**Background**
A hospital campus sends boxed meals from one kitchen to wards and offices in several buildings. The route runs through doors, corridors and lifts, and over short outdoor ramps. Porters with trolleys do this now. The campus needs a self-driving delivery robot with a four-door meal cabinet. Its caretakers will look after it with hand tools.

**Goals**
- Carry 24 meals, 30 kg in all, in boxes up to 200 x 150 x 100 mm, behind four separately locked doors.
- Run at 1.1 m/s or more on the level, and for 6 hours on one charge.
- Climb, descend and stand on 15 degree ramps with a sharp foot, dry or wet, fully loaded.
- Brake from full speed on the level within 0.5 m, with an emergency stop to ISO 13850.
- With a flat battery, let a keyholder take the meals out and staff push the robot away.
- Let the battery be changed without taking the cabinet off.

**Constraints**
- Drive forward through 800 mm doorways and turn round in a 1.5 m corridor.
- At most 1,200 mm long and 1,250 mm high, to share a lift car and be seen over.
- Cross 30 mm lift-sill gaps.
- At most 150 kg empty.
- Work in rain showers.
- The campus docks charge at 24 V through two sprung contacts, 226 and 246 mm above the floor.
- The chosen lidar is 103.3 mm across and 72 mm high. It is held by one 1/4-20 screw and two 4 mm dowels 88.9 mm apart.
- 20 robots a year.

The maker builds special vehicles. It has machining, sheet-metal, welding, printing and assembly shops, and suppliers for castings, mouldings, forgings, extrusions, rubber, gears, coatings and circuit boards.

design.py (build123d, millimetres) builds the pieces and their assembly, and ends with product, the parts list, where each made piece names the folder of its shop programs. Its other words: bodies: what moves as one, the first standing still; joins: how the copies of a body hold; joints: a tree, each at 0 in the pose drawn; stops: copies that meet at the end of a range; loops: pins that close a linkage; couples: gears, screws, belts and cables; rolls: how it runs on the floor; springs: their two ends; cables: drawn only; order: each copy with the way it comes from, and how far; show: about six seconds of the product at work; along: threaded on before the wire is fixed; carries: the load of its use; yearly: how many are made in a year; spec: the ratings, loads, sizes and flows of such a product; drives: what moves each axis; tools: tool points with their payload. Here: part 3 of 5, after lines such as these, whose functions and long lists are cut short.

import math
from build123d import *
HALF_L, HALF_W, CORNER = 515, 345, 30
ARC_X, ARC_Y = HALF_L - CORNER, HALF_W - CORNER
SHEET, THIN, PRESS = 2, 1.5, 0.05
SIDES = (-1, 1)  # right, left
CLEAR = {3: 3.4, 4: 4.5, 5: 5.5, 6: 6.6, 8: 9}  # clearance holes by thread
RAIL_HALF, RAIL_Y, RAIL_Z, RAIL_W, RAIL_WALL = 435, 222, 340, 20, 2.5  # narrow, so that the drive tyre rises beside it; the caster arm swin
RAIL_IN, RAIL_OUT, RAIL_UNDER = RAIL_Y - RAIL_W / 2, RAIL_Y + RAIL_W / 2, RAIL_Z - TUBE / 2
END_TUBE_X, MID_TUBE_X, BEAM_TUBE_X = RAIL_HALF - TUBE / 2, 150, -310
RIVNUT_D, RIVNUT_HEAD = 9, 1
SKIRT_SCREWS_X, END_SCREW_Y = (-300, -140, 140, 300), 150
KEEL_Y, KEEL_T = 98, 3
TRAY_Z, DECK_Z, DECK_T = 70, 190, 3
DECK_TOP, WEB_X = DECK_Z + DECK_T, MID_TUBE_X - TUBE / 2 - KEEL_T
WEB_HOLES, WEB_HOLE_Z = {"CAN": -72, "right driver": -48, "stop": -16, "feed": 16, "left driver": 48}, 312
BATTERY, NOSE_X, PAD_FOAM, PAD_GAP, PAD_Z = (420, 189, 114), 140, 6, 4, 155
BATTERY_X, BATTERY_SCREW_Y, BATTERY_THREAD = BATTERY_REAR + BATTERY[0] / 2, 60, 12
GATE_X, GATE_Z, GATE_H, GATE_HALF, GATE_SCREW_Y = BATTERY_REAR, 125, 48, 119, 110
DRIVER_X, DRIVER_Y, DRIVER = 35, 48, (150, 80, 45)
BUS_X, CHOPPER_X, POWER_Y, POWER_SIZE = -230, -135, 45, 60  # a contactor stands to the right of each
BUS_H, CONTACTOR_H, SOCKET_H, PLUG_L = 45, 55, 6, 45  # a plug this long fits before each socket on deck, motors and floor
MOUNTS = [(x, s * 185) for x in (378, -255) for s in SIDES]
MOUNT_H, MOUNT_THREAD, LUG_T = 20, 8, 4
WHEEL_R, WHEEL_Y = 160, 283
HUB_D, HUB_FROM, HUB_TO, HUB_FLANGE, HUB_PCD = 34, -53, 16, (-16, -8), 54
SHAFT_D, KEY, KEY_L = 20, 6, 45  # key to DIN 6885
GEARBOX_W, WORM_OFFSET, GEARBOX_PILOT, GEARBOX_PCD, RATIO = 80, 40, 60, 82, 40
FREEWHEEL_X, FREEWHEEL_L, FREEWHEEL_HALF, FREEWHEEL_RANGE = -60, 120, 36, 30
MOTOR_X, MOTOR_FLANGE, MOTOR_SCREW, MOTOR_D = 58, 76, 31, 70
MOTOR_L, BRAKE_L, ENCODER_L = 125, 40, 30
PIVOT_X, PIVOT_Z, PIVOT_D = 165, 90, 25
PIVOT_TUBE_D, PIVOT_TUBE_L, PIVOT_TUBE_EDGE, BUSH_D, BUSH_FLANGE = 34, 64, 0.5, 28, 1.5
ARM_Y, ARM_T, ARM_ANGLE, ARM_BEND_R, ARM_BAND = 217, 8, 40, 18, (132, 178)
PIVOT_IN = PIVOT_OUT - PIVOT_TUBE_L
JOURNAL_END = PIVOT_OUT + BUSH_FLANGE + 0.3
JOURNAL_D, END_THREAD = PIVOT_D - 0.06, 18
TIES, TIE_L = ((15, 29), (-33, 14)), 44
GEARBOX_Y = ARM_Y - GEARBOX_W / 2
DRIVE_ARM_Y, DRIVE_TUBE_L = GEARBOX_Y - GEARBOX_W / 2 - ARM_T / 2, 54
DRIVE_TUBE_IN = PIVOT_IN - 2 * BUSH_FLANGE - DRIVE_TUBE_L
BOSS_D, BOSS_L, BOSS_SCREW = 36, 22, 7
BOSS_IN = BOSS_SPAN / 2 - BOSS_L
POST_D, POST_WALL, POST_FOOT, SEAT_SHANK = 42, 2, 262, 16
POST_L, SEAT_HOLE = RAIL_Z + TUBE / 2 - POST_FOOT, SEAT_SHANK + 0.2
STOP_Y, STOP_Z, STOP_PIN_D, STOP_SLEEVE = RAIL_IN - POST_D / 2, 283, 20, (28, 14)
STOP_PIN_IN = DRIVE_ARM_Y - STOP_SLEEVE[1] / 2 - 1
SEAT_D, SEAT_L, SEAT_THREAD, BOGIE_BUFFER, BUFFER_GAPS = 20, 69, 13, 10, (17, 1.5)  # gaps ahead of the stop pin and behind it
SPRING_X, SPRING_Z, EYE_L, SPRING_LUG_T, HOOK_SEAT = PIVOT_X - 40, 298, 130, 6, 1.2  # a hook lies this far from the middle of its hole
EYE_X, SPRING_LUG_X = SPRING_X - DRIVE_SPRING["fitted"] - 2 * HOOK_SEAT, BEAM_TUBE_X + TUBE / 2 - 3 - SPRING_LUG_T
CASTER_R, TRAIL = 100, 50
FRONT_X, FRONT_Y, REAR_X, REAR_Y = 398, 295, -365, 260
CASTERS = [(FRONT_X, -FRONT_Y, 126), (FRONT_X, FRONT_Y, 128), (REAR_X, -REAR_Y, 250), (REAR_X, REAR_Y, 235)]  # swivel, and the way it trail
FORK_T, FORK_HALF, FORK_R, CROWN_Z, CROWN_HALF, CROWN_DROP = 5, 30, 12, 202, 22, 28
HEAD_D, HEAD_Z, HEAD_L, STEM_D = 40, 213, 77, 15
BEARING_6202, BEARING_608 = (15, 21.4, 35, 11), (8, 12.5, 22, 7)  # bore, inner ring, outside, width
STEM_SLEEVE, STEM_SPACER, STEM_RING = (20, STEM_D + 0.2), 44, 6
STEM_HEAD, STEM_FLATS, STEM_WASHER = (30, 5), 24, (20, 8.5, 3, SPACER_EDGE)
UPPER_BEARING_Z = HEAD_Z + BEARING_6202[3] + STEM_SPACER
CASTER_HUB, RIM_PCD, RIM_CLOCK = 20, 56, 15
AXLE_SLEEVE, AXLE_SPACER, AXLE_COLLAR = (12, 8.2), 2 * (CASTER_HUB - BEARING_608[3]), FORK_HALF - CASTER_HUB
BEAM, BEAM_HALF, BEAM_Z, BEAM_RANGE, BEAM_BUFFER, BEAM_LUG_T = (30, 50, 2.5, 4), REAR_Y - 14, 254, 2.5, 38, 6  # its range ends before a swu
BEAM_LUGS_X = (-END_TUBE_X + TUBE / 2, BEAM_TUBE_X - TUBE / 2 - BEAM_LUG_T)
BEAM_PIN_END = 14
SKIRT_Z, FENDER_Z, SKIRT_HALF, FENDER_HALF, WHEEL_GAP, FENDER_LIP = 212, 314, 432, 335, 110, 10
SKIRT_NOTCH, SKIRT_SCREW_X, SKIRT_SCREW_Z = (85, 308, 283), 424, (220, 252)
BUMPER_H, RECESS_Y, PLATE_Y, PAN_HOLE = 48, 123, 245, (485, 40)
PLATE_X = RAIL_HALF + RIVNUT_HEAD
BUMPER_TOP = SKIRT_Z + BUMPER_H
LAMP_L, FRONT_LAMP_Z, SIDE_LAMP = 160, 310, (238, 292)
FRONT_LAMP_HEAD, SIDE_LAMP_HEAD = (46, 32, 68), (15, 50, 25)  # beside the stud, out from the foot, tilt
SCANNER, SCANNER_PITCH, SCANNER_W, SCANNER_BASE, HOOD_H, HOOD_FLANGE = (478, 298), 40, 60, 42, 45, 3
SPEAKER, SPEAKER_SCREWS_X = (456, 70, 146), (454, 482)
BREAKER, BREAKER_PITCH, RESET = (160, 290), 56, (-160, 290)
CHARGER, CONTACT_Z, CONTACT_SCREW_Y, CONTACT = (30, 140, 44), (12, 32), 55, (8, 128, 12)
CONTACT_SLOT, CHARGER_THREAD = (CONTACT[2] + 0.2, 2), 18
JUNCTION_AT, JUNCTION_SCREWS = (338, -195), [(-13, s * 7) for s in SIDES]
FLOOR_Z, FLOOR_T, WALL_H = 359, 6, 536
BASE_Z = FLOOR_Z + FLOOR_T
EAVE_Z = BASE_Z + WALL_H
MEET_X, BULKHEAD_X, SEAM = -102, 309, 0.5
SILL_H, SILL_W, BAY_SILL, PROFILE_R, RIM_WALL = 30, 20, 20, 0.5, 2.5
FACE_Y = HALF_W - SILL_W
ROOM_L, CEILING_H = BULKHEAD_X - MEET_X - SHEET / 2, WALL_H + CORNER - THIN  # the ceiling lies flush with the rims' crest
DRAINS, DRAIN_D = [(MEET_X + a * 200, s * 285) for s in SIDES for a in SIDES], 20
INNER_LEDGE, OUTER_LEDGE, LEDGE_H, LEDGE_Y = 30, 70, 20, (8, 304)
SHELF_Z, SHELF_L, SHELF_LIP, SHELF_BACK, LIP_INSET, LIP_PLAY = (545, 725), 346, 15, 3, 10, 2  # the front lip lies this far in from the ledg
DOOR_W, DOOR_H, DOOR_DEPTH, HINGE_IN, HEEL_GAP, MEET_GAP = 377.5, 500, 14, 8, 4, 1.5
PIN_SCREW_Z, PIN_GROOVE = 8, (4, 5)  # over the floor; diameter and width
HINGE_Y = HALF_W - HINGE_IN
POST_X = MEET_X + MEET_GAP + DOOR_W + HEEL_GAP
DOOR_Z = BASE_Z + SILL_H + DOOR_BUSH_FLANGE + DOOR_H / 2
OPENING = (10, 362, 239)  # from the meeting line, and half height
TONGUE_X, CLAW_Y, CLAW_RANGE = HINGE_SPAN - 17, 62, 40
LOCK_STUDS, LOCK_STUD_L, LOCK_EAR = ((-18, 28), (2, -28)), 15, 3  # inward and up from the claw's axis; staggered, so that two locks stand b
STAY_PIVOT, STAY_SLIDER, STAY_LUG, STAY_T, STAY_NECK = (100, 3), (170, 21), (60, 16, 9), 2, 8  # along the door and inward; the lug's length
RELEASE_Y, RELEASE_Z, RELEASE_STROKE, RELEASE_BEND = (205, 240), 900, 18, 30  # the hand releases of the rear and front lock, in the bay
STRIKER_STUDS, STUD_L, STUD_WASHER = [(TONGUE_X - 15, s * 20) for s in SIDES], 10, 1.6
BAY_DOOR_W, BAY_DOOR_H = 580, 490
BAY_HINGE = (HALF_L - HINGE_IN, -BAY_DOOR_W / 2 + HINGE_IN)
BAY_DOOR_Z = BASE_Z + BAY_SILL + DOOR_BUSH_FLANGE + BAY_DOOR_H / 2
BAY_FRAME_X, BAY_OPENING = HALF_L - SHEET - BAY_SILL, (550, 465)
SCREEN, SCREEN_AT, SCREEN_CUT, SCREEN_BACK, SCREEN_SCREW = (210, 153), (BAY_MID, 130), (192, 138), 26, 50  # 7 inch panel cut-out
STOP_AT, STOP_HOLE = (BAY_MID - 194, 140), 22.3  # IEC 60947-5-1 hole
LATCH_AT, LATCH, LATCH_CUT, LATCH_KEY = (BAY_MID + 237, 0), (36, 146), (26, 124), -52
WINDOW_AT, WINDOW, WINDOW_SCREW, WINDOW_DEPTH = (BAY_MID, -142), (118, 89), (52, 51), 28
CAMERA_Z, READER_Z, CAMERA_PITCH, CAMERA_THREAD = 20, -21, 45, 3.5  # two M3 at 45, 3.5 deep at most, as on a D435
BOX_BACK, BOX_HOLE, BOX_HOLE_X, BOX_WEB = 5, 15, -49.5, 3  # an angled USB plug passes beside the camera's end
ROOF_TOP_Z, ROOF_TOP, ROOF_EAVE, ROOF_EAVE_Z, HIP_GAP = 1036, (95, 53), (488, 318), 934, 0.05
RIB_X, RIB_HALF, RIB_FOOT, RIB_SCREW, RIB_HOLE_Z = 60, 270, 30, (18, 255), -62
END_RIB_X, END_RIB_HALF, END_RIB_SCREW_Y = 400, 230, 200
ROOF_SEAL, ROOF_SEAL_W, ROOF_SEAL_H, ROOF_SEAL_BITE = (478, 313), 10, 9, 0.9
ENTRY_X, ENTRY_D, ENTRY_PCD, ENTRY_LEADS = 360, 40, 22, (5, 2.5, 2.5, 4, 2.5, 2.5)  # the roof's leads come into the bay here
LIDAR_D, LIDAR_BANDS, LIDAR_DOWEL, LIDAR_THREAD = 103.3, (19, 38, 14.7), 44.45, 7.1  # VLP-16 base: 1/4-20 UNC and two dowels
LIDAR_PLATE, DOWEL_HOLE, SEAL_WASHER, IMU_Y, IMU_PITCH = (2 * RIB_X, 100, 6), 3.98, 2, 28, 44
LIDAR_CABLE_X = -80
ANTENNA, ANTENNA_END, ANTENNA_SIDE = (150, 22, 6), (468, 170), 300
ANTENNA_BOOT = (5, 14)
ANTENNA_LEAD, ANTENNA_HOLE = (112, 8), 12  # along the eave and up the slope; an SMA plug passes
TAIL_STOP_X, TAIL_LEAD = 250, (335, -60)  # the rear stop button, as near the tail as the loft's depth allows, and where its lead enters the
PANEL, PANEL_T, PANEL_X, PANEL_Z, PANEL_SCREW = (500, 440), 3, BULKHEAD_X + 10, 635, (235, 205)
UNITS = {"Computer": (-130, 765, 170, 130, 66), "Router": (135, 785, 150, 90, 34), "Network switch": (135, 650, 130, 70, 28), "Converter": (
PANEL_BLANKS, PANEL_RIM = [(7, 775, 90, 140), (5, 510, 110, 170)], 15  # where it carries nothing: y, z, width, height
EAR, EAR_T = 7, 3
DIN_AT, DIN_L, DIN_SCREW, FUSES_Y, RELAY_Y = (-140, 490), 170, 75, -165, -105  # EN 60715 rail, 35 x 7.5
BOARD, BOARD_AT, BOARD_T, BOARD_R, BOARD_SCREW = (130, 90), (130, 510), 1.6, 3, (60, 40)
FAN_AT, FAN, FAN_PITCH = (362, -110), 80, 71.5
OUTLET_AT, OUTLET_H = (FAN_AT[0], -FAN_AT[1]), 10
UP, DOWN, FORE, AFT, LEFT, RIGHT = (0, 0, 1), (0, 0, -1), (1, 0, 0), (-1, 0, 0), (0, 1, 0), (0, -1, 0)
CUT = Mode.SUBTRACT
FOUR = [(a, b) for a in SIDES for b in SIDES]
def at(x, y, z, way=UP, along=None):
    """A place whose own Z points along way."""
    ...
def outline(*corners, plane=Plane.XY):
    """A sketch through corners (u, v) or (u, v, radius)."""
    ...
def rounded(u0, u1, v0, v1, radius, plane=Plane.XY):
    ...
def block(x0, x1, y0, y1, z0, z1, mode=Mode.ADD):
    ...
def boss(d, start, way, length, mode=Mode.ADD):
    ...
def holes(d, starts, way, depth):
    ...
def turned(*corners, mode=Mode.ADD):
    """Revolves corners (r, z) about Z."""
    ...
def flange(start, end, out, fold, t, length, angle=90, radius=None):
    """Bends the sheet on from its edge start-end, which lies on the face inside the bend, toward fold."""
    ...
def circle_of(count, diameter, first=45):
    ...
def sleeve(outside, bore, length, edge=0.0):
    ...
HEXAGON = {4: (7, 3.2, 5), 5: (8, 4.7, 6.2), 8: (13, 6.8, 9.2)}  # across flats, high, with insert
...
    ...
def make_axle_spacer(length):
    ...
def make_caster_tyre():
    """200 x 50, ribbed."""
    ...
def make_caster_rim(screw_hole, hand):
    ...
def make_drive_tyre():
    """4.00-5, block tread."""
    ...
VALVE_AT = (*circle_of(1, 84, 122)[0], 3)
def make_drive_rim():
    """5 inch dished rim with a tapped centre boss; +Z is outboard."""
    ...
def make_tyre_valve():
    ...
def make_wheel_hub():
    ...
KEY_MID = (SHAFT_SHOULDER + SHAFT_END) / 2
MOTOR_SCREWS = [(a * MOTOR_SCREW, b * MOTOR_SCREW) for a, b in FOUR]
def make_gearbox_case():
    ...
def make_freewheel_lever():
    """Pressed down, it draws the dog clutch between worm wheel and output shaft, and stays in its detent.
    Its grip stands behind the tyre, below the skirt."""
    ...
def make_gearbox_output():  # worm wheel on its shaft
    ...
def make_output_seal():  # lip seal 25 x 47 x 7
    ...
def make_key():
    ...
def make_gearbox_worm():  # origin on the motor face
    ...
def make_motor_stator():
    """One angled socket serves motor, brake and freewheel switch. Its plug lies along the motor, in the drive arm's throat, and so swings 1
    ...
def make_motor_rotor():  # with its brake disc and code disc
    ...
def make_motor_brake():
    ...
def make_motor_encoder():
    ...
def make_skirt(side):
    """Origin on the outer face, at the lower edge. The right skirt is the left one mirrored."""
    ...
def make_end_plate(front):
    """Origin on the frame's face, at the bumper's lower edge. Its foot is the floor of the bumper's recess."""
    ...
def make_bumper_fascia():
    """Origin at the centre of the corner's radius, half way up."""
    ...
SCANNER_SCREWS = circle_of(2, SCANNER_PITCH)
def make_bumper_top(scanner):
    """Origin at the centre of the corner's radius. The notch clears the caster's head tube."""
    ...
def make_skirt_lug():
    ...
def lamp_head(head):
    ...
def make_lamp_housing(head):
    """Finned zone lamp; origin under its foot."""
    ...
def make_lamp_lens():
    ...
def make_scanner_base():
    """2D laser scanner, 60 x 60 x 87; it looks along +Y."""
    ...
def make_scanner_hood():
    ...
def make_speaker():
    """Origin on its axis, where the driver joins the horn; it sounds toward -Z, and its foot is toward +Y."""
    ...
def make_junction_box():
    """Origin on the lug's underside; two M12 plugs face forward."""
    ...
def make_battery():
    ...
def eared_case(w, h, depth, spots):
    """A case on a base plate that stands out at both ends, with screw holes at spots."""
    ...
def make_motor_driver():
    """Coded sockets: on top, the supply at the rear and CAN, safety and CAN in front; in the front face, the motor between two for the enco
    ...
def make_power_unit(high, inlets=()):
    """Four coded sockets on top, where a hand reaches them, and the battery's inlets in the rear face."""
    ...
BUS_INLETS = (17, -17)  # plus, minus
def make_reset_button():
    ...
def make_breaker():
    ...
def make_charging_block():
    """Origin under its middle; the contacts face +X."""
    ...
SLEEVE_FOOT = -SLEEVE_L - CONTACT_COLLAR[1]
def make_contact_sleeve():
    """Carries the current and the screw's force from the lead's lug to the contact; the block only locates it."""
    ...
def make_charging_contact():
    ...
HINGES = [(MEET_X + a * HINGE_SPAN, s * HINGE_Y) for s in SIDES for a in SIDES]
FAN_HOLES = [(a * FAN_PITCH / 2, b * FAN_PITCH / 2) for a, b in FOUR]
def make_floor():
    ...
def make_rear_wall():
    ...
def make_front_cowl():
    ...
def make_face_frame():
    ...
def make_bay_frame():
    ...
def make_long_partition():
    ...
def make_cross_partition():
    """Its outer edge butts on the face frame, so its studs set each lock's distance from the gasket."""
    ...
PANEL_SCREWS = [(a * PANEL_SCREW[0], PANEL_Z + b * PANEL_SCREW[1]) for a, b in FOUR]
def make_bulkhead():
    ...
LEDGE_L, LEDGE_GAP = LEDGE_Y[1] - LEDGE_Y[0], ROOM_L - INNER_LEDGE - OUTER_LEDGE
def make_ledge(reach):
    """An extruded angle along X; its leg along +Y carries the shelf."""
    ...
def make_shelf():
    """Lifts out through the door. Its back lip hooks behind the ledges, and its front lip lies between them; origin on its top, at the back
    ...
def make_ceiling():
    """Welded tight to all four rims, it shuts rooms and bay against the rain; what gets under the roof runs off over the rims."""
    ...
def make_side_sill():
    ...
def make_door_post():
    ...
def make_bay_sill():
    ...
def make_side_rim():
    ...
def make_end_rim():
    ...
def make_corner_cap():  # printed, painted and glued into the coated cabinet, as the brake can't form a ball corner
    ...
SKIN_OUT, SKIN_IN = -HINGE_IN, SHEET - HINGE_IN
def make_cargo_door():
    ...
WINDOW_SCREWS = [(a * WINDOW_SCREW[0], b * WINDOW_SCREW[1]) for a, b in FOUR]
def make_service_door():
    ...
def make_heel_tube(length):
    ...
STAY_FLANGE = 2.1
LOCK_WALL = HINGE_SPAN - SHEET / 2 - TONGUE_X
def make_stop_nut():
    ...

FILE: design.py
def make_camera_box():
    """Origin on the door's inner face."""
    w, h, back = WINDOW[0] / 2, WINDOW[1] / 2, -WINDOW_DEPTH
    with BuildPart() as part:
        extrude(rounded(-w - 2.5, w + 2.5, -h - 2.5, h + 2.5, 3), back - BOX_BACK)
        for u, v in WINDOW_SCREWS:
            boss(9, (u, v, 0), DOWN, 12)
        block(-w, w, -h, h, back, 0, CUT)
        block(-w, w, -1, 1, back, -2)
        holes(2.4, [(u, v, 0) for u, v in WINDOW_SCREWS], DOWN, 10)
        for z in (CAMERA_Z, READER_Z):
            holes(CLEAR[3], [(s * CAMERA_PITCH / 2, z, back) for s in SIDES], DOWN, BOX_BACK)
            holes(BOX_HOLE, [(BOX_HOLE_X, z, back)], DOWN, BOX_BACK)
            holes(BOX_HOLE + 3, [(BOX_HOLE_X, z, back)], DOWN, BOX_BACK - BOX_WEB)  # room for the grommet's lip
    return part.part


def make_depth_camera():
    with BuildPart() as part:
        with BuildSketch():
            SlotOverall(90, 25)
        extrude(amount=25)
        with BuildSketch(Plane.XY.offset(25)):
            SlotOverall(86, 21)
        extrude(amount=-1, mode=CUT)
        holes(3, [(s * CAMERA_PITCH / 2, 0, 0) for s in SIDES], UP, CAMERA_THREAD)
    return part.part


def make_camera_glass():
    with BuildPart() as part:
        with BuildSketch():
            SlotOverall(86, 21)
        extrude(amount=1)
    return part.part


def make_code_reader():
    with BuildPart() as part:
        extrude(rounded(-41, 41, -16, 16, 4), 27)
        block(BOX_HOLE_X - 5, -41, -6, 6, 12, 22)  # angled plug
        extrude(rounded(-36, 36, -12, 12, 2, Plane.XY.offset(27)), -0.6, mode=CUT)
        holes(3, [(s * CAMERA_PITCH / 2, 0, 0) for s in SIDES], UP, CAMERA_THREAD)
    return part.part


# ---------------------------------------------------------------- Roof; origin on its flat top
ROOF_RISE = ROOF_TOP_Z - ROOF_EAVE_Z
ROOF_RUN = (ROOF_EAVE[0] - ROOF_TOP[0], ROOF_EAVE[1] - ROOF_TOP[1])
ROOF_PITCH = tuple(math.atan2(ROOF_RISE, run) for run in ROOF_RUN)


def roof_face(axis, sign, out, beside=0.0):
    """A place on the outside of an end face (axis 0) or side face (axis 1); its X runs along the eave, its Y up the slope."""
    way, pitch = Vector((FORE, LEFT)[axis]) * sign, ROOF_PITCH[axis]
    along = Vector(UP).cross(way)
    spot = way * out + along * beside - Vector(UP) * (out - ROOF_TOP[axis]) * math.tan(pitch)
    return Plane(spot, x_dir=along, z_dir=way * math.sin(pitch) + Vector(UP) * math.cos(pitch)).location


ANTENNAS = [(0, 1, ANTENNA_END[0], s * ANTENNA_END[1], s) for s in SIDES] + [(1, s, ANTENNA_SIDE, 0, -s) for s in SIDES]  # face, place, and the end that its lead leaves
ROOF_INNER = [half - THIN * math.tan(pitch / 2) for half, pitch in zip(ROOF_TOP, ROOF_PITCH)]  # half sizes of the flat top's underside


def roof_slope(axis, sign, start):
    """A sloping face from start below its upper edge to the eave. Neighbours meet at their inner edges, which leaves a V for the hip's weld."""
    pitch, face = ROOF_PITCH[axis], roof_face(axis, sign, ROOF_TOP[axis])
    top, slope = THIN * math.tan(pitch / 2), math.hypot(ROOF_RISE, ROOF_RUN[axis])
    eave = ROOF_INNER[1 - axis] + (slope - top) * math.sin(pitch) / math.tan(ROOF_PITCH[1 - axis]) - HIP_GAP
    half = [(ROOF_INNER[1 - axis], -top - start), (eave, -slope)]
    extrude(face * outline(*half, *[(-u, v) for u, v in half[::-1]]), THIN, dir=-Plane(face).z_dir)


def antenna_holes(*faces):
    for *spot, lead in ANTENNAS:
        if tuple(spot[:2]) in faces:
            with Locations(roof_face(*spot) * Pos(lead * ANTENNA_LEAD[0], ANTENNA_LEAD[1], 0)):
                Cylinder(ANTENNA_HOLE / 2, 4 * THIN, mode=CUT)


def make_roof():
    """The flat top and both sides."""
    pitch = ROOF_PITCH[1]
    setback = THIN * math.tan(pitch / 2)
    x, y = ROOF_INNER[0], ROOF_INNER[1] - setback
    with BuildPart() as part:
        block(-x, x, -y, y, -THIN, 0)
        for s in SIDES:
            flange((-x, s * y, -THIN), (x, s * y, -THIN), (0, s, 0), DOWN, THIN, 0, math.degrees(pitch))
            roof_slope(1, s, setback)
        antenna_holes((1, -1), (1, 1))
        holes(7, [(0, 0, 0)], DOWN, THIN)
        holes(CLEAR[4], [(s * LIDAR_DOWEL, 0, 0) for s in SIDES], DOWN, THIN)
        holes(16, [(LIDAR_CABLE_X, 0, 0)], DOWN, THIN)
    return part.part


def make_roof_end(front):
    with BuildPart() as part:
        roof_slope(0, 1, 0)
        if front:
            antenna_holes((0, 1))
        else:
            with Locations(roof_face(0, 1, TAIL_STOP_X)):
                Cylinder(STOP_HOLE / 2, 4 * THIN, mode=CUT)
    return part.part


RIB_DROP = ROOF_TOP_Z - EAVE_Z - CORNER
PLATE_UNDER = -THIN - LIDAR_PLATE[2]


def roof_under(axis, out):
    return -(out - ROOF_TOP[axis]) * math.tan(ROOF_PITCH[axis]) - THIN / math.cos(ROOF_PITCH[axis])


def make_roof_rib():
    foot = 2 * SHEET - RIB_DROP
    half = [(RIB_HALF, foot), (RIB_HALF, roof_under(1, RIB_HALF)), (ROOF_TOP[1] + 2, roof_under(1, ROOF_TOP[1] + 2)), (ROOF_TOP[1] - 3, -THIN)]
    with BuildPart() as part:
        extrude(outline(*half, *[(-y, z) for y, z in half[::-1]], plane=Plane.YZ), SHEET, dir=FORE)
        flange((0, -RIB_HALF, foot), (0, RIB_HALF, foot), DOWN, AFT, SHEET, RIB_FOOT - SHEET)
        holes(50, [(0, y, RIB_HOLE_Z) for y in (-100, 0, 100)], FORE, SHEET)
        holes(CLINCH[6][1], [(-RIB_SCREW[0], s * RIB_SCREW[1], -RIB_DROP) for s in SIDES], UP, SHEET)
    return part.part


def make_end_rib():  # holds the end's eave down on the gasket
    foot = 2 * SHEET - RIB_DROP
    with BuildPart() as part:
        block(0, SHEET, -END_RIB_HALF, END_RIB_HALF, foot, roof_under(0, END_RIB_X + SHEET))
        flange((SHEET, -END_RIB_HALF, foot), (SHEET, END_RIB_HALF, foot), DOWN, FORE, SHEET, RIB_FOOT - SHEET)
        holes(CLINCH[6][1], [(SHEET + RIB_SCREW[0], s * END_RIB_SCREW_Y, -RIB_DROP) for s in SIDES], UP, SHEET)
    return part.part


def make_lidar_plate():
    thick = LIDAR_PLATE[2]
    with BuildPart() as part:
        Box(*LIDAR_PLATE, align=(Align.CENTER, Align.CENTER, Align.MIN))
        holes(CLEAR[6], [(0, 0, 0)], UP, thick)
        holes(DOWEL_HOLE, [(s * LIDAR_DOWEL, 0, 0) for s in SIDES], UP, thick)
        holes(4, [(s * IMU_PITCH / 2, IMU_Y, 0) for s in SIDES], UP, thick)
    return part.part


def make_roof_gasket():  # drawn solid, and shaped to the slope
    """A hollow strip that the eaves squeeze from 9 to about 5. It keeps spray out of the loft and the eaves from drumming."""
    x, y = ROOF_SEAL
    under = lambda z: [top + (roof_under(axis, top) + ROOF_SEAL_BITE + RIB_DROP - z) / math.tan(ROOF_PITCH[axis]) for axis, top in enumerate(ROOF_TOP)]
    with BuildPart() as part:
        extrude(rounded(-x, x, -y, y, 8), ROOF_SEAL_H)
        extrude(rounded(ROOF_SEAL_W - x, x - ROOF_SEAL_W, ROOF_SEAL_W - y, y - ROOF_SEAL_W, 2), ROOF_SEAL_H, mode=CUT)
        loft([outline((-u, -v), (u, -v), (u, v), (-u, v), plane=Plane.XY.offset(z)) for z in (0, ROOF_SEAL_H + 1) for u, v in [under(z)]], ruled=True, mode=Mode.INTERSECT)
    return part.part


def make_lidar_base():
    with BuildPart() as part:
        turned((0, 0), (LIDAR_D / 2 - 1, 0), (LIDAR_D / 2, 1), (LIDAR_D / 2, LIDAR_BANDS[0]), (6, LIDAR_BANDS[0]), (6, 54), (0, 54))
        boss(11, (4 - LIDAR_D / 2, 0, 10), AFT, 9)
        holes(6.35, [(0, 0, 0)], UP, LIDAR_THREAD)
        holes(4.05, [(s * LIDAR_DOWEL, 0, 0) for s in SIDES], UP, 5.5)
    return part.part


def make_lidar_window():
    return sleeve(LIDAR_D - 1.5, LIDAR_D - 6, LIDAR_BANDS[1])


def make_lidar_cap():
    with BuildPart() as part:
        turned((0, 0), (LIDAR_D / 2, 0), (LIDAR_D / 2, LIDAR_BANDS[2], 1.5), (0, LIDAR_BANDS[2]))
    return part.part


def make_lidar_rotor():
    high = LIDAR_BANDS[1] - 0.2
    with BuildPart() as part:
        boss(90, (0, 0, 0), UP, 3)
        block(-30, 38, -26, 26, 3, high)
        for s in SIDES:
            boss(22, (38, s * 13, 20), FORE, 2)
        holes(12.1, [(0, 0, 0)], UP, high)
    return part.part


def make_imu():
    with BuildPart() as part:
        eared_case(IMU_PITCH - 2 * EAR, 30, 16, [(s * IMU_PITCH / 2, 0) for s in SIDES])
    return part.part


def make_antenna():
    """Its lead leaves by the boot at +X."""
    (length, wide, high), (boot, reach) = ANTENNA, ANTENNA_BOOT
    with BuildPart() as part:
        extrude(rounded(-length / 2, length / 2, -wide / 2, wide / 2, 6), high)
        fillet(part.edges().group_by(Axis.Z)[-1], 3)
        boss(boot, (length / 2 - 5, 0, high / 2), FORE, reach + 5)
    return part.part


# ---------------------------------------------------------------- Electronics bay
def unit_screws(name):
    _, _, w, h, _ = UNITS[name]
    return [(a * (w / 2 + EAR), b * (h / 2 - 10)) for a, b in FOUR if name == "Computer" or a == b]


UNIT_SCREWS = [(UNITS[name][0] + u, UNITS[name][1] + v) for name in UNITS for u, v in unit_screws(name)]
DIN_SCREWS = [(DIN_AT[0] + s * DIN_SCREW, DIN_AT[1]) for s in SIDES]
PLATE_NUTS = len(UNIT_SCREWS + DIN_SCREWS)
BOARD_SCREWS = [(BOARD_AT[0] + a * BOARD_SCREW[0], BOARD_AT[1] + b * BOARD_SCREW[1]) for a, b in FOUR]


def make_electronics_plate():
    w, h = PANEL
    on = lambda spots: [(y, z - PANEL_Z, 0) for y, z in spots]
    with BuildPart() as part:
        extrude(rounded(-w / 2, w / 2, -h / 2, h / 2, 6), PANEL_T)
        holes(CLEAR[4], on(PANEL_SCREWS), UP, PANEL_T)
        holes(CLINCH[4][1], on(UNIT_SCREWS + DIN_SCREWS), UP, PANEL_T)
        holes(4.2, on(BOARD_SCREWS), UP, PANEL_T)
        for y, z, wide, high, *_ in [*UNITS.values(), (*BOARD_AT, *BOARD), *PANEL_BLANKS]:  # lightened, and open to the air behind each unit
            extrude(window(y, z - PANEL_Z, wide - 2 * PANEL_RIM, high - 2 * PANEL_RIM), PANEL_T, dir=UP, mode=CUT)
    return part.part


def make_unit(name, sockets):
    """A bought box with a row of keyed sockets along its lower edge."""
    _, _, w, h, depth = UNITS[name]
    with BuildPart() as part:
        eared_case(w, h, depth, unit_screws(name))
        with Locations(*[(socket_offset(k, sockets), 14 - h / 2, depth) for k in range(sockets)]):
            Box(14, 12, 8)
        if name in ("Computer", "Converter"):
            with Locations(*[(x, 16, depth) for x in range(10 - w // 2, w // 2 - 5, 10)]):
                Box(6, h - 32, 20, mode=CUT)
    return part.part


SOCKETS = {"Computer": 9, "Router": 2, "Network switch": 6, "Converter": 7, "Lidar box": 3}


def socket_offset(k, count):
    return (k - (count - 1) / 2) * 19


def make_din_rail():
    with BuildPart() as part:
        half = [(13.5, 0), (13.5, 6.5), (17.5, 6.5), (17.5, 7.5), (12.5, 7.5), (12.5, 1)]
        extrude(outline(*half, *[(-y, z) for y, z in half[::-1]], plane=Plane.YZ), DIN_L / 2, both=True)
        holes(CLEAR[4], [(s * DIN_SCREW, 0, 0) for s in SIDES], UP, 1)
    return part.part


def make_din_unit(wide, high, depth):
    with BuildPart() as part:
        block(-wide / 2, wide / 2, -high / 2, high / 2, 3, depth)
        block(-wide / 2, wide / 2, -17.5, 17.5, 6.5, 7.5, CUT)
        block(-wide / 2, wide / 2, -17, 17, 3, 6.5, CUT)
    return part.part


def make_lock_board():
    w, h = BOARD
    with BuildPart() as part:
        extrude(rounded(-w / 2, w / 2, -h / 2, h / 2, BOARD_R), BOARD_T)
        holes(3.2, [(a * BOARD_SCREW[0], b * BOARD_SCREW[1], 0) for a, b in FOUR], UP, BOARD_T)
    return part.part


FAN_H, GUARD_T = 27.5, 1.5


def make_fan():  # the filter mat under it is left out
    with BuildPart() as part:
        extrude(rounded(-FAN / 2, FAN / 2, -FAN / 2, FAN / 2, 4), FAN_H)
        holes(76, [(0, 0, 0)], UP, FAN_H)
        boss(32, (0, 0, 6), UP, FAN_H - 8)
        with Locations(*[Rot(0, 0, 72 * k) * Pos(27, 0, 16) * Rot(35, 0, 0) for k in range(5)]):
            Box(24, 20, 1.5)
        holes(CLEAR[4], [(u, v, 0) for u, v in FAN_HOLES], UP, FAN_H)
    return part.part


def make_outlet_filter():  # its mat is left out
    with BuildPart() as part:
        extrude(rounded(-FAN / 2, FAN / 2, -FAN / 2, FAN / 2, 4), OUTLET_H)
        block(-30, 30, -33, 33, 0, OUTLET_H - 2, CUT)
        with GridLocations(0, 7, 1, 9):
            Box(60, 4.5, 2 * OUTLET_H, mode=CUT)
        holes(CLEAR[4], [(u, v, 0) for u, v in FAN_HOLES], UP, OUTLET_H)
    return part.part


def make_fan_guard():
    with BuildPart() as part:
        with BuildSketch():
            RectangleRounded(FAN, FAN, 4)
            for r, mode in [(r - w, mode) for r in range(38, 8, -7) for w, mode in ((0, CUT), (5.5, Mode.ADD))]:
                Circle(r, mode=mode)
            for angle in (45, -45):
                Rectangle(FAN, 2, rotation=angle)
            with GridLocations(FAN_PITCH, FAN_PITCH, 2, 2):
                Circle(CLEAR[4] / 2, mode=CUT)
        extrude(amount=GUARD_T)
    return part.part


# ---------------------------------------------------------------- Places. Copies mostly count right before left, and the front end before the rear one.
FLIP = Rot(180, 0, 0)
outboard = lambda s, x, y, z: at(x, s * y, z, (0, s, 0))
ENDS = [Location(), Rot(0, 0, 180)]
CORNERS = [end * Pos(ARC_X, s * ARC_Y, 0) for end in ENDS for s in SIDES]
HANDED = [FLIP, Location()] * 2
LUG_Z = FLOOR_Z - MOUNT_H
SEATS = [at(PIVOT_X + way * (STOP_PIN_D / 2 + gap + BOGIE_BUFFER + SEAT_L), s * STOP_Y, STOP_Z, (-way, 0, 0)) for s in SIDES for gap, way in zip(BUFFER_GAPS, (1, -1))]
POSTS = [Pos((seat * Pos(0, 0, -POST_D / 2)).position.X, seat.position.Y, POST_FOOT) for seat in SEATS]
SKIRT_NUTS = [outboard(s, x, RAIL_OUT, RAIL_Z) for s in SIDES for x in SKIRT_SCREWS_X]
END_NUTS = [end * at(RAIL_HALF, s * END_SCREW_Y, RAIL_Z, FORE) for end in ENDS for s in SIDES]
BUFFER_NUTS = [at(REAR_X, s * RAIL_Y, RAIL_UNDER, DOWN) for s in SIDES]
GATE_LUGS = [at(GATE_X, s * GATE_SCREW_Y, GATE_Z, FORE, (0, s, 0)) for s in SIDES]
BOSSES = [outboard(s, PIVOT_X, BOSS_IN, PIVOT_Z) for s in SIDES]
DRIVE_TUBES = [outboard(s, PIVOT_X, DRIVE_TUBE_IN, PIVOT_Z) for s in SIDES]
STOP_PINS = [outboard(s, PIVOT_X, STOP_PIN_IN, STOP_Z) for s in SIDES]

SPRING_LUGS, EYES, HOOKS = ([at(x, s * DRIVE_ARM_Y, SPRING_Z, FORE) for s in SIDES] for x in (SPRING_LUG_X, EYE_X, EYE_X + HOOK_SEAT))
PIVOT_TUBES = [outboard(s, PIVOT_X, PIVOT_IN, PIVOT_Z) for s in SIDES] + [at(REAR_X - PIVOT_TUBE_L / 2, 0, BEAM_Z, FORE)]
PIVOT_ENDS = [outboard(s, PIVOT_X, JOURNAL_END, PIVOT_Z) for s in SIDES] + [at(BEAM_LUGS_X[1] + BEAM_LUG_T, 0, BEAM_Z, FORE)]
GEARBOXES = [outboard(s, 0, GEARBOX_Y, WHEEL_R) for s in SIDES]
MOTORS = [at(MOTOR_X, s * GEARBOX_Y, WHEEL_R + WORM_OFFSET, FORE, (0, -s, 0)) for s in SIDES]
FREEWHEELS = [box * Pos(FREEWHEEL_X, 0, 0) for box in GEARBOXES]
WHEELS = [outboard(s, 0, WHEEL_Y, WHEEL_R) for s in SIDES]
SWIVELS = [Pos(x, y, 0) * Rot(0, 0, angle) for x, y, angle in CASTERS]
CASTER_AXLES = [swivel * at(TRAIL, 0, CASTER_R, LEFT) for swivel in SWIVELS]
HEAD_BEARINGS = [swivel * Pos(0, 0, z) for swivel in SWIVELS for z in (HEAD_Z, UPPER_BEARING_Z)]
AXLE_BEARINGS = [axle * turn * Pos(0, 0, CASTER_HUB - BEARING_608[3]) for axle in CASTER_AXLES for turn in (Location(), FLIP)]
FRONT_LAMP = at(PLATE_X + SHEET, 0, FRONT_LAMP_Z, FORE, RIGHT)
SIDE_LAMPS = [at(SIDE_LAMP[0], s * SIDE_LAMP[1], FENDER_Z - SHEET, DOWN, (-s, 0, 0)) for s in SIDES]
SCANNERS = [end * Pos(*SCANNER, BUMPER_TOP) * Rot(0, 0, -45) for end in ENDS]
JUNCTION = Pos(*JUNCTION_AT, LUG_Z - LUG_T)
CHARGING = Rot(0, 0, 180) * Pos(PAN_HOLE[0], 0, SKIRT_Z + SHEET)
SLEEVES = [CHARGING * at(CHARGER[0] / 2 - CONTACT_SLOT[1], s * CONTACT_SCREW_Y, z, FORE) for z in CONTACT_Z for s in SIDES]
RESET_PLACE = at(-PLATE_X - SHEET, *RESET, AFT)
DOORS = [Pos(x, y, DOOR_Z) * turn for (x, y), turn in zip(HINGES, (Location(), Rot(0, 180, 0), FLIP, Rot(0, 0, 180)))]
BAY_DOOR = Pos(*BAY_HINGE, BAY_DOOR_Z) * Rot(0, 0, 90)
on_door = lambda x, z, y=SKIN_OUT: at(x, y, z, RIGHT)
CLAWS = [door * Pos(TONGUE_X, CLAW_Y, 0) for door in DOORS]
STUDS = [door * at(u, SKIN_IN, v, LEFT) for door in DOORS for u, v in STRIKER_STUDS]
LOCK_BOLTS = [claw * at(LOCK_WALL + SHEET, u, v, AFT) for claw in CLAWS for u, v in LOCK_STUDS]
RELEASES = [at(BULKHEAD_X + SHEET, s * y, RELEASE_Z, FORE) for s in SIDES for y in RELEASE_Y]
ROOMS = [(a, s * sum(LEDGE_Y) / 2, s, z) for s, a in FOUR for z in SHELF_Z]
ALL_DOORS = DOORS + [BAY_DOOR]
SCREEN_PLACE, STOP_PLACE, LATCH_PLACE = (BAY_DOOR * on_door(*spot) for spot in (SCREEN_AT, STOP_AT, LATCH_AT))
CAMERA_BOX = BAY_DOOR * on_door(*WINDOW_AT, SKIN_IN)
CABINET, ROOF = Pos(0, 0, BASE_Z), Pos(0, 0, ROOF_TOP_Z)
on_panel = lambda y, z, out=0.0: at(PANEL_X + PANEL_T + out, y, z, FORE)
BOARD_RISE = 10 - PANEL_T
ANTENNA_LEADS = [ROOF * roof_face(*spot) * Pos(lead * ANTENNA_LEAD[0], ANTENNA_LEAD[1], 0) for *spot, lead in ANTENNAS]
ENTRY = at(ENTRY_X, 0, BASE_Z + CEILING_H, DOWN)
TAIL_STOP = ROOF * ENDS[1] * roof_face(0, 1, TAIL_STOP_X)


def by_door(door, along, inward, z):
    """An upright place at the height z, measured from a door's hinge; its Y points into the cabinet."""
    point, way = (door * Pos(along, inward, 0)).position, Plane(door).y_dir
    return at(point.X, point.Y, z, UP, way.cross(Vector(UP)))


FRAMES_IN = [HINGE_Y - FACE_Y + SHEET] * 4 + [BAY_HINGE[0] - BAY_FRAME_X + SHEET]
PIN_NUTS = [by_door(door, 0, inward, BASE_Z + PIN_SCREW_Z) * Rot(-90, 0, 0) for door, inward in zip(ALL_DOORS, FRAMES_IN)]
PIN_SCREWS = [nut * Pos(0, 0, PIN_GROOVE[0] / 2 + 16 - inward) for nut, inward in zip(PIN_NUTS, FRAMES_IN)]
STAYS_Z = [DOOR_Z + OPENING[2] - LUG_T] * 4 + [BAY_DOOR_Z + BAY_OPENING[1] / 2 - LUG_T]
STAY_PIVOTS, STAY_SLIDERS = ([by_door(door, *point, z) for door, z in zip(ALL_DOORS, STAYS_Z)] for point in (STAY_PIVOT, STAY_SLIDER))
STAY_ENDS = [end for pair in zip(STAY_PIVOTS, STAY_SLIDERS) for end in pair]
STAYS = [at(*pivot.position, UP, slider.position - pivot.position) * Pos(0, 0, -STAY_FLANGE) for pivot, slider in zip(STAY_PIVOTS, STAY_SLIDERS)]

if __name__ == "__main__":
    button = {size: make_button_screw(*size) for size in [(3, 6), (3, 8), (4, 6), (4, 8), (4, 10), (4, 16), (5, 10), (5, 22), (6, 12), (6, 16), (8, 10), (8, 20), (8, 60), (8, 80)]}
    nut = {d: make_lock_nut(d) for d in HEXAGON}
    copies = lambda piece, places: [place * piece for place in places]
    assembly = Compound(children=[
        *copies(make_rail(), [Pos(0, -RAIL_Y, RAIL_Z) * ENDS[1], Pos(0, RAIL_Y, RAIL_Z)]),  # Rail
        *copies(make_cross_tube(), [Pos(x, 0, RAIL_Z) for x in (END_TUBE_X, MID_TUBE_X, BEAM_TUBE_X)] + [ENDS[1] * Pos(END_TUBE_X, 0, RAIL_Z)]),  # Cross tube
        *copies(make_keel_plate(), [Pos(PIVOT_X, y, PIVOT_Z) for y in (-KEEL_Y - KEEL_T, KEEL_Y)]),  # Keel plate
        Pos(BATTERY_X, 0, TRAY_Z) * make_battery_tray(),  # Battery tray-1
        Pos(0, 0, DECK_Z) * make_power_deck(),  # Power deck-1
        Pos(WEB_X, 0, DECK_TOP) * make_cross_web(),  # Cross web-1
        *copies(make_grommet(16, 11, KEEL_T), [at(WEB_X + KEEL_T, y, WEB_HOLE_Z, FORE) for y in WEB_HOLES.values()]),  # Web grommet
        *copies(make_pivot_boss(), BOSSES),  # Pivot boss
        at(PIVOT_X, 0, PIVOT_Z, LEFT) * make_pivot_shaft(),  # Pivot shaft-1
        *copies(make_set_screw(6, 6), [place * at(JOURNAL_D / 2 + 6, 0, BOSS_SCREW, FORE) for place in BOSSES]),  # Boss screw
        *copies(make_buffer_post(), POSTS),  # Buffer post
        *copies(make_tube_plug(POST_D - 2 * POST_WALL, POST_WALL - 0.5), [post * end for post in POSTS for end in (FLIP, Pos(0, 0, POST_L))]),  # Post plug
        *copies(make_buffer_seat(), SEATS),  # Buffer seat
        *copies(make_spring_lug(), SPRING_LUGS),  # Spring lug
        *copies(make_gate_lug(), GATE_LUGS),  # Gate lug
        *copies(make_mount_lug(), [Pos(x, y, LUG_Z) * ENDS[y < 0] for x, y in MOUNTS]),  # Mount lug
        JUNCTION * make_junction_lug(),  # Junction lug-1
        at(BEAM_LUGS_X[0], 0, BEAM_Z, FORE) * make_beam_lug(PIVOT_D),  # Rear beam lug-1
        at(BEAM_LUGS_X[1], 0, BEAM_Z, FORE) * make_beam_lug(BEAM_PIN_END),  # Front beam lug-1
        *copies(make_rivet_nut(), SKIRT_NUTS + END_NUTS + BUFFER_NUTS),  # Rivet nut
        *copies(make_buffer(20, BOGIE_BUFFER), [seat * Pos(0, 0, SEAT_L) for seat in SEATS]),  # Bogie buffer
        *copies(make_buffer(25, BEAM_BUFFER), [place * Pos(0, 0, RIVNUT_HEAD) for place in BUFFER_NUTS]),  # Beam buffer

        Pos(PIVOT_X, -ARM_Y, PIVOT_Z) * make_bogie_arm(-1),  # Right bogie arm-1
        Pos(PIVOT_X, ARM_Y, PIVOT_Z) * make_bogie_arm(1),  # Left bogie arm-1
        *copies(make_pivot_tube(PIVOT_TUBE_L), PIVOT_TUBES),  # Pivot tube
        *copies(make_drive_arm(), [Pos(PIVOT_X, s * DRIVE_ARM_Y, PIVOT_Z) for s in SIDES]),  # Drive arm
        *copies(make_pivot_tube(DRIVE_TUBE_L), DRIVE_TUBES),  # Drive arm tube
        *copies(make_flanged_bush(PIVOT_D + 0.04, BUSH_D + PRESS, 35, BUSH_FLANGE, 15), [tube * end for tubes, length in ((PIVOT_TUBES, PIVOT_TUBE_L), (DRIVE_TUBES, DRIVE_TUBE_L)) for tube in tubes for end in (FLIP, Pos(0, 0, length))]),  # Pivot bush
        *copies(make_pivot_washer(), PIVOT_ENDS),  # Pivot washer
        *copies(button[8, 20], [end * Pos(0, 0, 4) for end in PIVOT_ENDS]),  # Pivot screw
        *copies(make_arm_cheek(), [Pos(PIVOT_X, s * (ARM_Y - TIE_L - ARM_T / 2), PIVOT_Z) for s in SIDES]),  # Arm cheek
        *copies(make_tie_spacer(), [outboard(s, PIVOT_X + u, ARM_Y - TIE_L, PIVOT_Z + v) for s in SIDES for u, v in TIES]),  # Tie spacer
        *copies(button[8, 60], [outboard(s, PIVOT_X + u, ARM_Y + ARM_T, PIVOT_Z + v) for s in SIDES for u, v in TIES]),  # Tie screw
        *copies(make_stop_pin(), STOP_PINS),  # Stop pin
        *copies(sleeve(STOP_SLEEVE[0], STOP_PIN_D, STOP_SLEEVE[1], 1), [pin * Pos(0, 0, 1) for pin in STOP_PINS]),  # Stop sleeve
        *copies(make_drive_spring(), HOOKS),  # Drive spring
        *copies(make_eye_bolt(), EYES),  # Eye bolt
        *copies(make_plain_nut(8), [lug * side for lug in SPRING_LUGS for side in (Pos(0, 0, SPRING_LUG_T), FLIP)]),  # Eye bolt nut
        Pos(REAR_X, 0, BEAM_Z) * make_rear_beam(),  # Rear beam-1
        at(BEAM_LUGS_X[0], 0, BEAM_Z, FORE) * make_beam_pin(),  # Beam pin-1

        *copies(make_gearbox_case(), [Pos(0, s * GEARBOX_Y, WHEEL_R) for s in SIDES]),  # Gearbox case
        *copies(make_gearbox_output(), GEARBOXES),  # Gearbox output
        *copies(make_gearbox_worm(), MOTORS),  # Gearbox worm
        *copies(sleeve(47, 25.05, 12), [box * Pos(0, 0, z) for box in GEARBOXES for z in (-34.1, 22.1)]),  # Output bearing
        *copies(make_output_seal(), [box * Pos(0, 0, 35) for box in GEARBOXES]),  # Output seal
        *copies(sleeve(47, 0, 6), [box * Pos(0, 0, -42) for box in GEARBOXES]),  # Gearbox cap
        *copies(make_freewheel_lever(), FREEWHEELS),  # Freewheel lever
        *copies(make_cap_screw(8, 20), [box * Pos(u, v, -GEARBOX_W / 2 - ARM_T) * FLIP for box in GEARBOXES for u, v in GEARBOX_SCREWS]),  # Gearbox screw
        *copies(make_motor_stator(), MOTORS),  # Motor stator
        *copies(make_motor_rotor(), MOTORS),  # Motor rotor
        *copies(make_motor_brake(), [motor * Pos(0, 0, MOTOR_L) for motor in MOTORS]),  # Motor brake
        *copies(make_motor_encoder(), [motor * Pos(0, 0, MOTOR_L + BRAKE_L) for motor in MOTORS]),  # Motor encoder
        *copies(make_cap_screw(5, 16), [motor * Pos(u, v, 8) for motor in MOTORS for u, v in MOTOR_SCREWS]),  # Motor screw
        *copies(make_key(), [box * Pos(SHAFT_D / 2 - 0.5, 0, KEY_MID) for box in GEARBOXES]),  # Wheel key
        *copies(make_wheel_hub(), WHEELS),  # Wheel hub
        *copies(make_drive_rim(), WHEELS),  # Drive rim
        *copies(make_drive_tyre(), WHEELS),  # Drive tyre
        *copies(make_tyre_valve(), [wheel * Pos(*VALVE_AT) for wheel in WHEELS]),  # Tyre valve
        *copies(make_cap_screw(6, 20), [wheel * Pos(u, v, HUB_FLANGE[0]) * FLIP for wheel in WHEELS for u, v in circle_of(4, HUB_PCD)]),  # Wheel screw
        *copies(sleeve(32, 13, 3), [wheel * Pos(0, 0, HUB_TO) for wheel in WHEELS]),  # Hub washer
        *copies(make_dome_nut(), [wheel * Pos(0, 0, HUB_TO + 3) for wheel in WHEELS]),  # Hub nut

        *copies(make_head_tube(), [Pos(x, y, HEAD_Z) for x, y, _ in CASTERS]),  # Head tube
        *copies(make_tube_plug(2 * HEAD_UPPER_BORE[1][0], 1), [Pos(x, y, HEAD_Z + HEAD_L) for x, y, _ in CASTERS]),  # Head cap
        *copies(make_outer_ring(BEARING_6202), HEAD_BEARINGS),  # Head bearing outer
        *copies(make_inner_ring(BEARING_6202), HEAD_BEARINGS),  # Head bearing inner
        *copies(make_fork_crown(), [swivel * Pos(0, 0, CROWN_Z) for swivel in SWIVELS]),  # Fork crown
        *copies(make_fork_leg(), [swivel * Pos(0, s * (FORK_HALF + FORK_T / 2), CROWN_Z) for swivel in SWIVELS for s in SIDES]),  # Fork leg
        *copies(make_caster_stem(), [swivel * Pos(0, 0, CROWN_Z) for swivel in SWIVELS]),  # Caster stem
        *copies(make_stem_spacer(), [swivel * Pos(0, 0, UPPER_BEARING_Z - STEM_SPACER) for swivel in SWIVELS]),  # Stem spacer
        *copies(make_stem_foot(), [swivel * Pos(0, 0, HEAD_Z - STEM_RING) for swivel in SWIVELS]),  # Stem foot
        *copies(make_stem_washer(), [swivel * Pos(0, 0, UPPER_BEARING_Z + BEARING_6202[3]) for swivel in SWIVELS]),  # Stem washer
        *copies(button[8, 20], [swivel * Pos(0, 0, UPPER_BEARING_Z + BEARING_6202[3] + STEM_WASHER[2]) for swivel in SWIVELS]),  # Stem screw
        *copies(make_caster_tyre(), CASTER_AXLES),  # Caster tyre
        *copies(make_caster_rim(CLEAR[5], 1), CASTER_AXLES),  # Caster rim
        *copies(make_caster_rim(5, -1), [axle * FLIP for axle in CASTER_AXLES]),  # Tapped caster rim
        *copies(button[5, 22], [axle * Pos(u, v, 12) for axle in CASTER_AXLES for u, v in circle_of(4, RIM_PCD, RIM_CLOCK)]),  # Rim screw
        *copies(make_outer_ring(BEARING_608), AXLE_BEARINGS),  # Axle bearing outer
        *copies(make_inner_ring(BEARING_608), AXLE_BEARINGS),  # Axle bearing inner
        *copies(make_axle_spacer(AXLE_SPACER), [axle * Pos(0, 0, BEARING_608[3] - CASTER_HUB) for axle in CASTER_AXLES]),  # Axle spacer
        *copies(make_axle_spacer(AXLE_COLLAR), [bearing * Pos(0, 0, BEARING_608[3]) for bearing in AXLE_BEARINGS]),  # Axle collar
        *copies(button[8, 80], [axle * Pos(0, 0, FORK_HALF + FORK_T) for axle in CASTER_AXLES]),  # Caster axle
        *copies(nut[8], [axle * FLIP * Pos(0, 0, FORK_HALF + FORK_T) for axle in CASTER_AXLES]),  # Axle nut

        Pos(BATTERY_X, 0, TRAY_Z + SHEET) * make_battery(),  # Battery-1
        Pos(GATE_X, 0, GATE_Z) * make_battery_gate(),  # Battery gate-1
        at(NOSE_X, 0, PAD_Z, AFT, UP) * make_battery_pad(),  # Battery pad-1
        *copies(button[6, 12], [at(GATE_X - KEEL_T, s * BATTERY_SCREW_Y, GATE_Z, AFT) for s in SIDES]),  # Battery screw
        *copies(button[6, 12], [lug * Pos(0, 0, -KEEL_T) * FLIP for lug in GATE_LUGS]),  # Gate screw
        *copies(make_motor_driver(), [Pos(DRIVER_X, s * DRIVER_Y, DECK_TOP) for s in SIDES]),  # Motor driver
        *copies(make_power_unit(CONTACTOR_H), [Pos(x, -POWER_Y, DECK_TOP) for x in (BUS_X, CHOPPER_X)]),  # Contactor
        Pos(BUS_X, POWER_Y, DECK_TOP) * make_power_unit(BUS_H, BUS_INLETS),  # Fused bus bar-1
        Pos(CHOPPER_X, POWER_Y, DECK_TOP) * make_power_unit(BUS_H),  # Brake chopper-1
        *copies(button[4, 6], [Pos(x, y, DECK_TOP + EAR_T) for x, y in DRIVER_SCREWS + POWER_SCREWS]),  # Deck screw

        Pos(PLATE_X, 0, SKIRT_Z) * make_end_plate(True),  # Front plate-1
        ENDS[1] * Pos(PLATE_X, 0, SKIRT_Z) * make_end_plate(False),  # Rear plate-1
        *copies(make_bumper_fascia(), [corner * Pos(0, 0, SKIRT_Z + (BUMPER_H - SHEET) / 2) * hand for corner, hand in zip(CORNERS, HANDED)]),  # Bumper fascia
        *copies(make_bumper_top(False), [corner * Pos(0, 0, BUMPER_TOP - SHEET / 2) * FLIP for corner in CORNERS[::2]]),  # Bumper top
        *copies(make_bumper_top(True), [corner * Pos(0, 0, BUMPER_TOP - SHEET / 2) for corner in CORNERS[1::2]]),  # Scanner top
        *copies(make_skirt_lug(), [end * outboard(s, SKIRT_SCREW_X, HALF_W - SHEET - LUG_T / 2, sum(SKIRT_SCREW_Z) / 2) for end in ENDS for s in SIDES]),  # Skirt lug
        *copies(button[6, 16], [place * Pos(0, 0, RIVNUT_HEAD + SHEET) for place in END_NUTS]),  # Bumper screw
        Pos(0, -HALF_W, SKIRT_Z) * make_skirt(-1),  # Right skirt-1
        Pos(0, HALF_W, SKIRT_Z) * make_skirt(1),  # Left skirt-1
        *copies(button[6, 16], [place * Pos(0, 0, RIVNUT_HEAD + SHEET) for place in SKIRT_NUTS]),  # Fender screw
        *copies(button[4, 6], [outboard(s, a * SKIRT_SCREW_X, HALF_W, z) for s, a in FOUR for z in SKIRT_SCREW_Z]),  # Skirt screw
        FRONT_LAMP * make_lamp_housing(FRONT_LAMP_HEAD),  # Front lamp-1
        *copies(make_lamp_housing(SIDE_LAMP_HEAD), SIDE_LAMPS),  # Side lamp
        FRONT_LAMP * lamp_head(FRONT_LAMP_HEAD) * make_lamp_lens(),  # Front lamp lens-1
        *copies(make_lamp_lens(), [lamp * lamp_head(SIDE_LAMP_HEAD) for lamp in SIDE_LAMPS]),  # Side lamp lens
        *copies(nut[8], [lamp * Pos(0, 0, -SHEET) * FLIP for lamp in [FRONT_LAMP] + SIDE_LAMPS]),  # Lamp nut
        *copies(make_scanner_base(), SCANNERS),  # Scanner base
        *copies(make_scanner_hood(), [scanner * Pos(0, 0, SCANNER_BASE) for scanner in SCANNERS]),  # Scanner hood
        *copies(button[3, 8], [end * at(SCANNER[0] + u, SCANNER[1] + v, BUMPER_TOP - SHEET, DOWN) for end in ENDS for u, v in SCANNER_SCREWS]),  # Scanner screw
        at(*SPEAKER, FORE) * make_speaker(),  # Speaker-1
        *copies(button[5, 10], [Pos(x, SPEAKER[1], SKIRT_Z + SHEET) for x in SPEAKER_SCREWS_X]),  # Speaker screw
        JUNCTION * make_junction_box(),  # Junction box-1
        *copies(button[4, 8], [JUNCTION * at(u, v, -4, DOWN) for u, v in JUNCTION_SCREWS]),  # Junction screw
        at(-PLATE_X, *BREAKER, AFT) * make_breaker(),  # Breaker-1
        *copies(button[5, 10], [at(-PLATE_X - SHEET, BREAKER[0] + s * BREAKER_PITCH / 2, BREAKER[1], AFT) for s in SIDES]),  # Breaker screw
        RESET_PLACE * make_reset_button(),  # Reset button-1
        RESET_PLACE * Pos(0, 0, -SHEET) * FLIP * make_stop_nut(),  # Reset nut-1
        *copies(make_grommet(10, 6, SHEET), [at(-PLATE_X - SHEET, -CONTACT_SCREW_Y, SKIRT_Z + SHEET + z, AFT) for z in CONTACT_Z]),  # Charging grommet
        CHARGING * make_charging_block(),  # Charging block-1
        *copies(make_charging_contact(), [CHARGING * Pos(CHARGER[0] / 2 - CONTACT_SLOT[1] + CONTACT[0] / 2, 0, z) for z in CONTACT_Z]),  # Charging contact
        *copies(make_contact_sleeve(), SLEEVES),  # Contact sleeve
        *copies(make_cap_screw(4, 35), [place * Pos(0, 0, SLEEVE_FOOT) * FLIP for place in SLEEVES]),  # Contact screw
        *copies(button[6, 16], [CHARGING * at(0, s * PAN_HOLE[1], -SHEET, DOWN) for s in SIDES]),  # Charging block screw

        *copies(make_cabinet_mount(), [Pos(x, y, LUG_Z) for x, y in MOUNTS]),  # Cabinet mount
        *copies(button[8, 10], [at(x, y, LUG_Z - LUG_T, DOWN) for x, y in MOUNTS]),  # Mount screw
        CABINET * make_floor(),  # Floor-1
        CABINET * make_rear_wall(),  # Rear wall-1
        CABINET * make_front_cowl(),  # Front cowl-1
        CABINET * make_long_partition(),  # Long partition-1
        *copies(make_cross_partition(), [Pos(MEET_X, 0, BASE_Z) * end for end in ENDS[::-1]]),  # Cross partition
        Pos(BULKHEAD_X, 0, BASE_Z) * make_bulkhead(),  # Bulkhead-1
        *copies(make_face_frame(), [Pos(0, s * (FACE_Y - SHEET / 2), BASE_Z) for s in SIDES]),  # Face frame
        Pos(BAY_FRAME_X, 0, BASE_Z) * make_bay_frame(),  # Bay frame-1
        *copies(make_ledge(INNER_LEDGE), [at(MEET_X + a * SHEET / 2, y, z - THIN, DOWN, (0, a, 0)) for a, y, s, z in ROOMS]),  # Inner ledge
        *copies(make_ledge(OUTER_LEDGE), [at(MEET_X + a * (SHEET / 2 + ROOM_L), y, z - THIN, DOWN, (0, -a, 0)) for a, y, s, z in ROOMS]),  # Outer ledge
        *copies(make_shelf(), [Pos(MEET_X + a * (SHEET / 2 + INNER_LEDGE + LEDGE_GAP / 2), s * SHELF_BACK, z) * ENDS[s < 0] for a, y, s, z in ROOMS]),  # Shelf
        *copies(make_grommet(DRAIN_D, 0, FLOOR_T), [Pos(x, y, BASE_Z) for x, y in DRAINS]),  # Drain plug
        *copies(make_side_sill(), [Pos(MEET_X, s * (FACE_Y + SILL_W / 2), BASE_Z + SILL_H / 2) * ENDS[s < 0] for s in SIDES]),  # Side sill
        *copies(make_door_post(), [Pos(POST_X + SILL_H / 2, s * (FACE_Y + SILL_W / 2), BASE_Z + WALL_H / 2) for s in SIDES]),  # Door post
        *copies(make_bay_sill(), [Pos(BAY_FRAME_X + BAY_SILL / 2, 0, z) for z in (BASE_Z + BAY_SILL / 2, EAVE_Z - BAY_SILL / 2)]),  # Bay sill
        Pos(0, 0, BASE_Z + CEILING_H) * make_ceiling(),  # Ceiling-1
        ENTRY * make_cable_entry(),  # Cable entry-1
        *copies(make_side_rim(), [end * Pos(0, ARC_Y, EAVE_Z) for end in ENDS[::-1]]),  # Side rim
        *copies(make_end_rim(), [end * Pos(ARC_X, 0, EAVE_Z) * Rot(0, 0, -90) for end in ENDS]),  # End rim
        *copies(make_corner_cap(), [corner * Pos(0, 0, EAVE_Z) * Rot(0, 0, turn) for corner, turn in zip(CORNERS, (-90, 0) * 2)]),  # Corner cap

        *copies(make_cargo_door(), DOORS),  # Cargo door

        *copies(make_heel_tube(DOOR_H), [door * Pos(0, 0, -DOOR_H / 2) for door in DOORS]),  # Heel tube
        BAY_DOOR * make_service_door(),  # Service door-1
        BAY_DOOR * Pos(0, 0, -BAY_DOOR_H / 2) * make_heel_tube(BAY_DOOR_H),  # Service heel tube-1
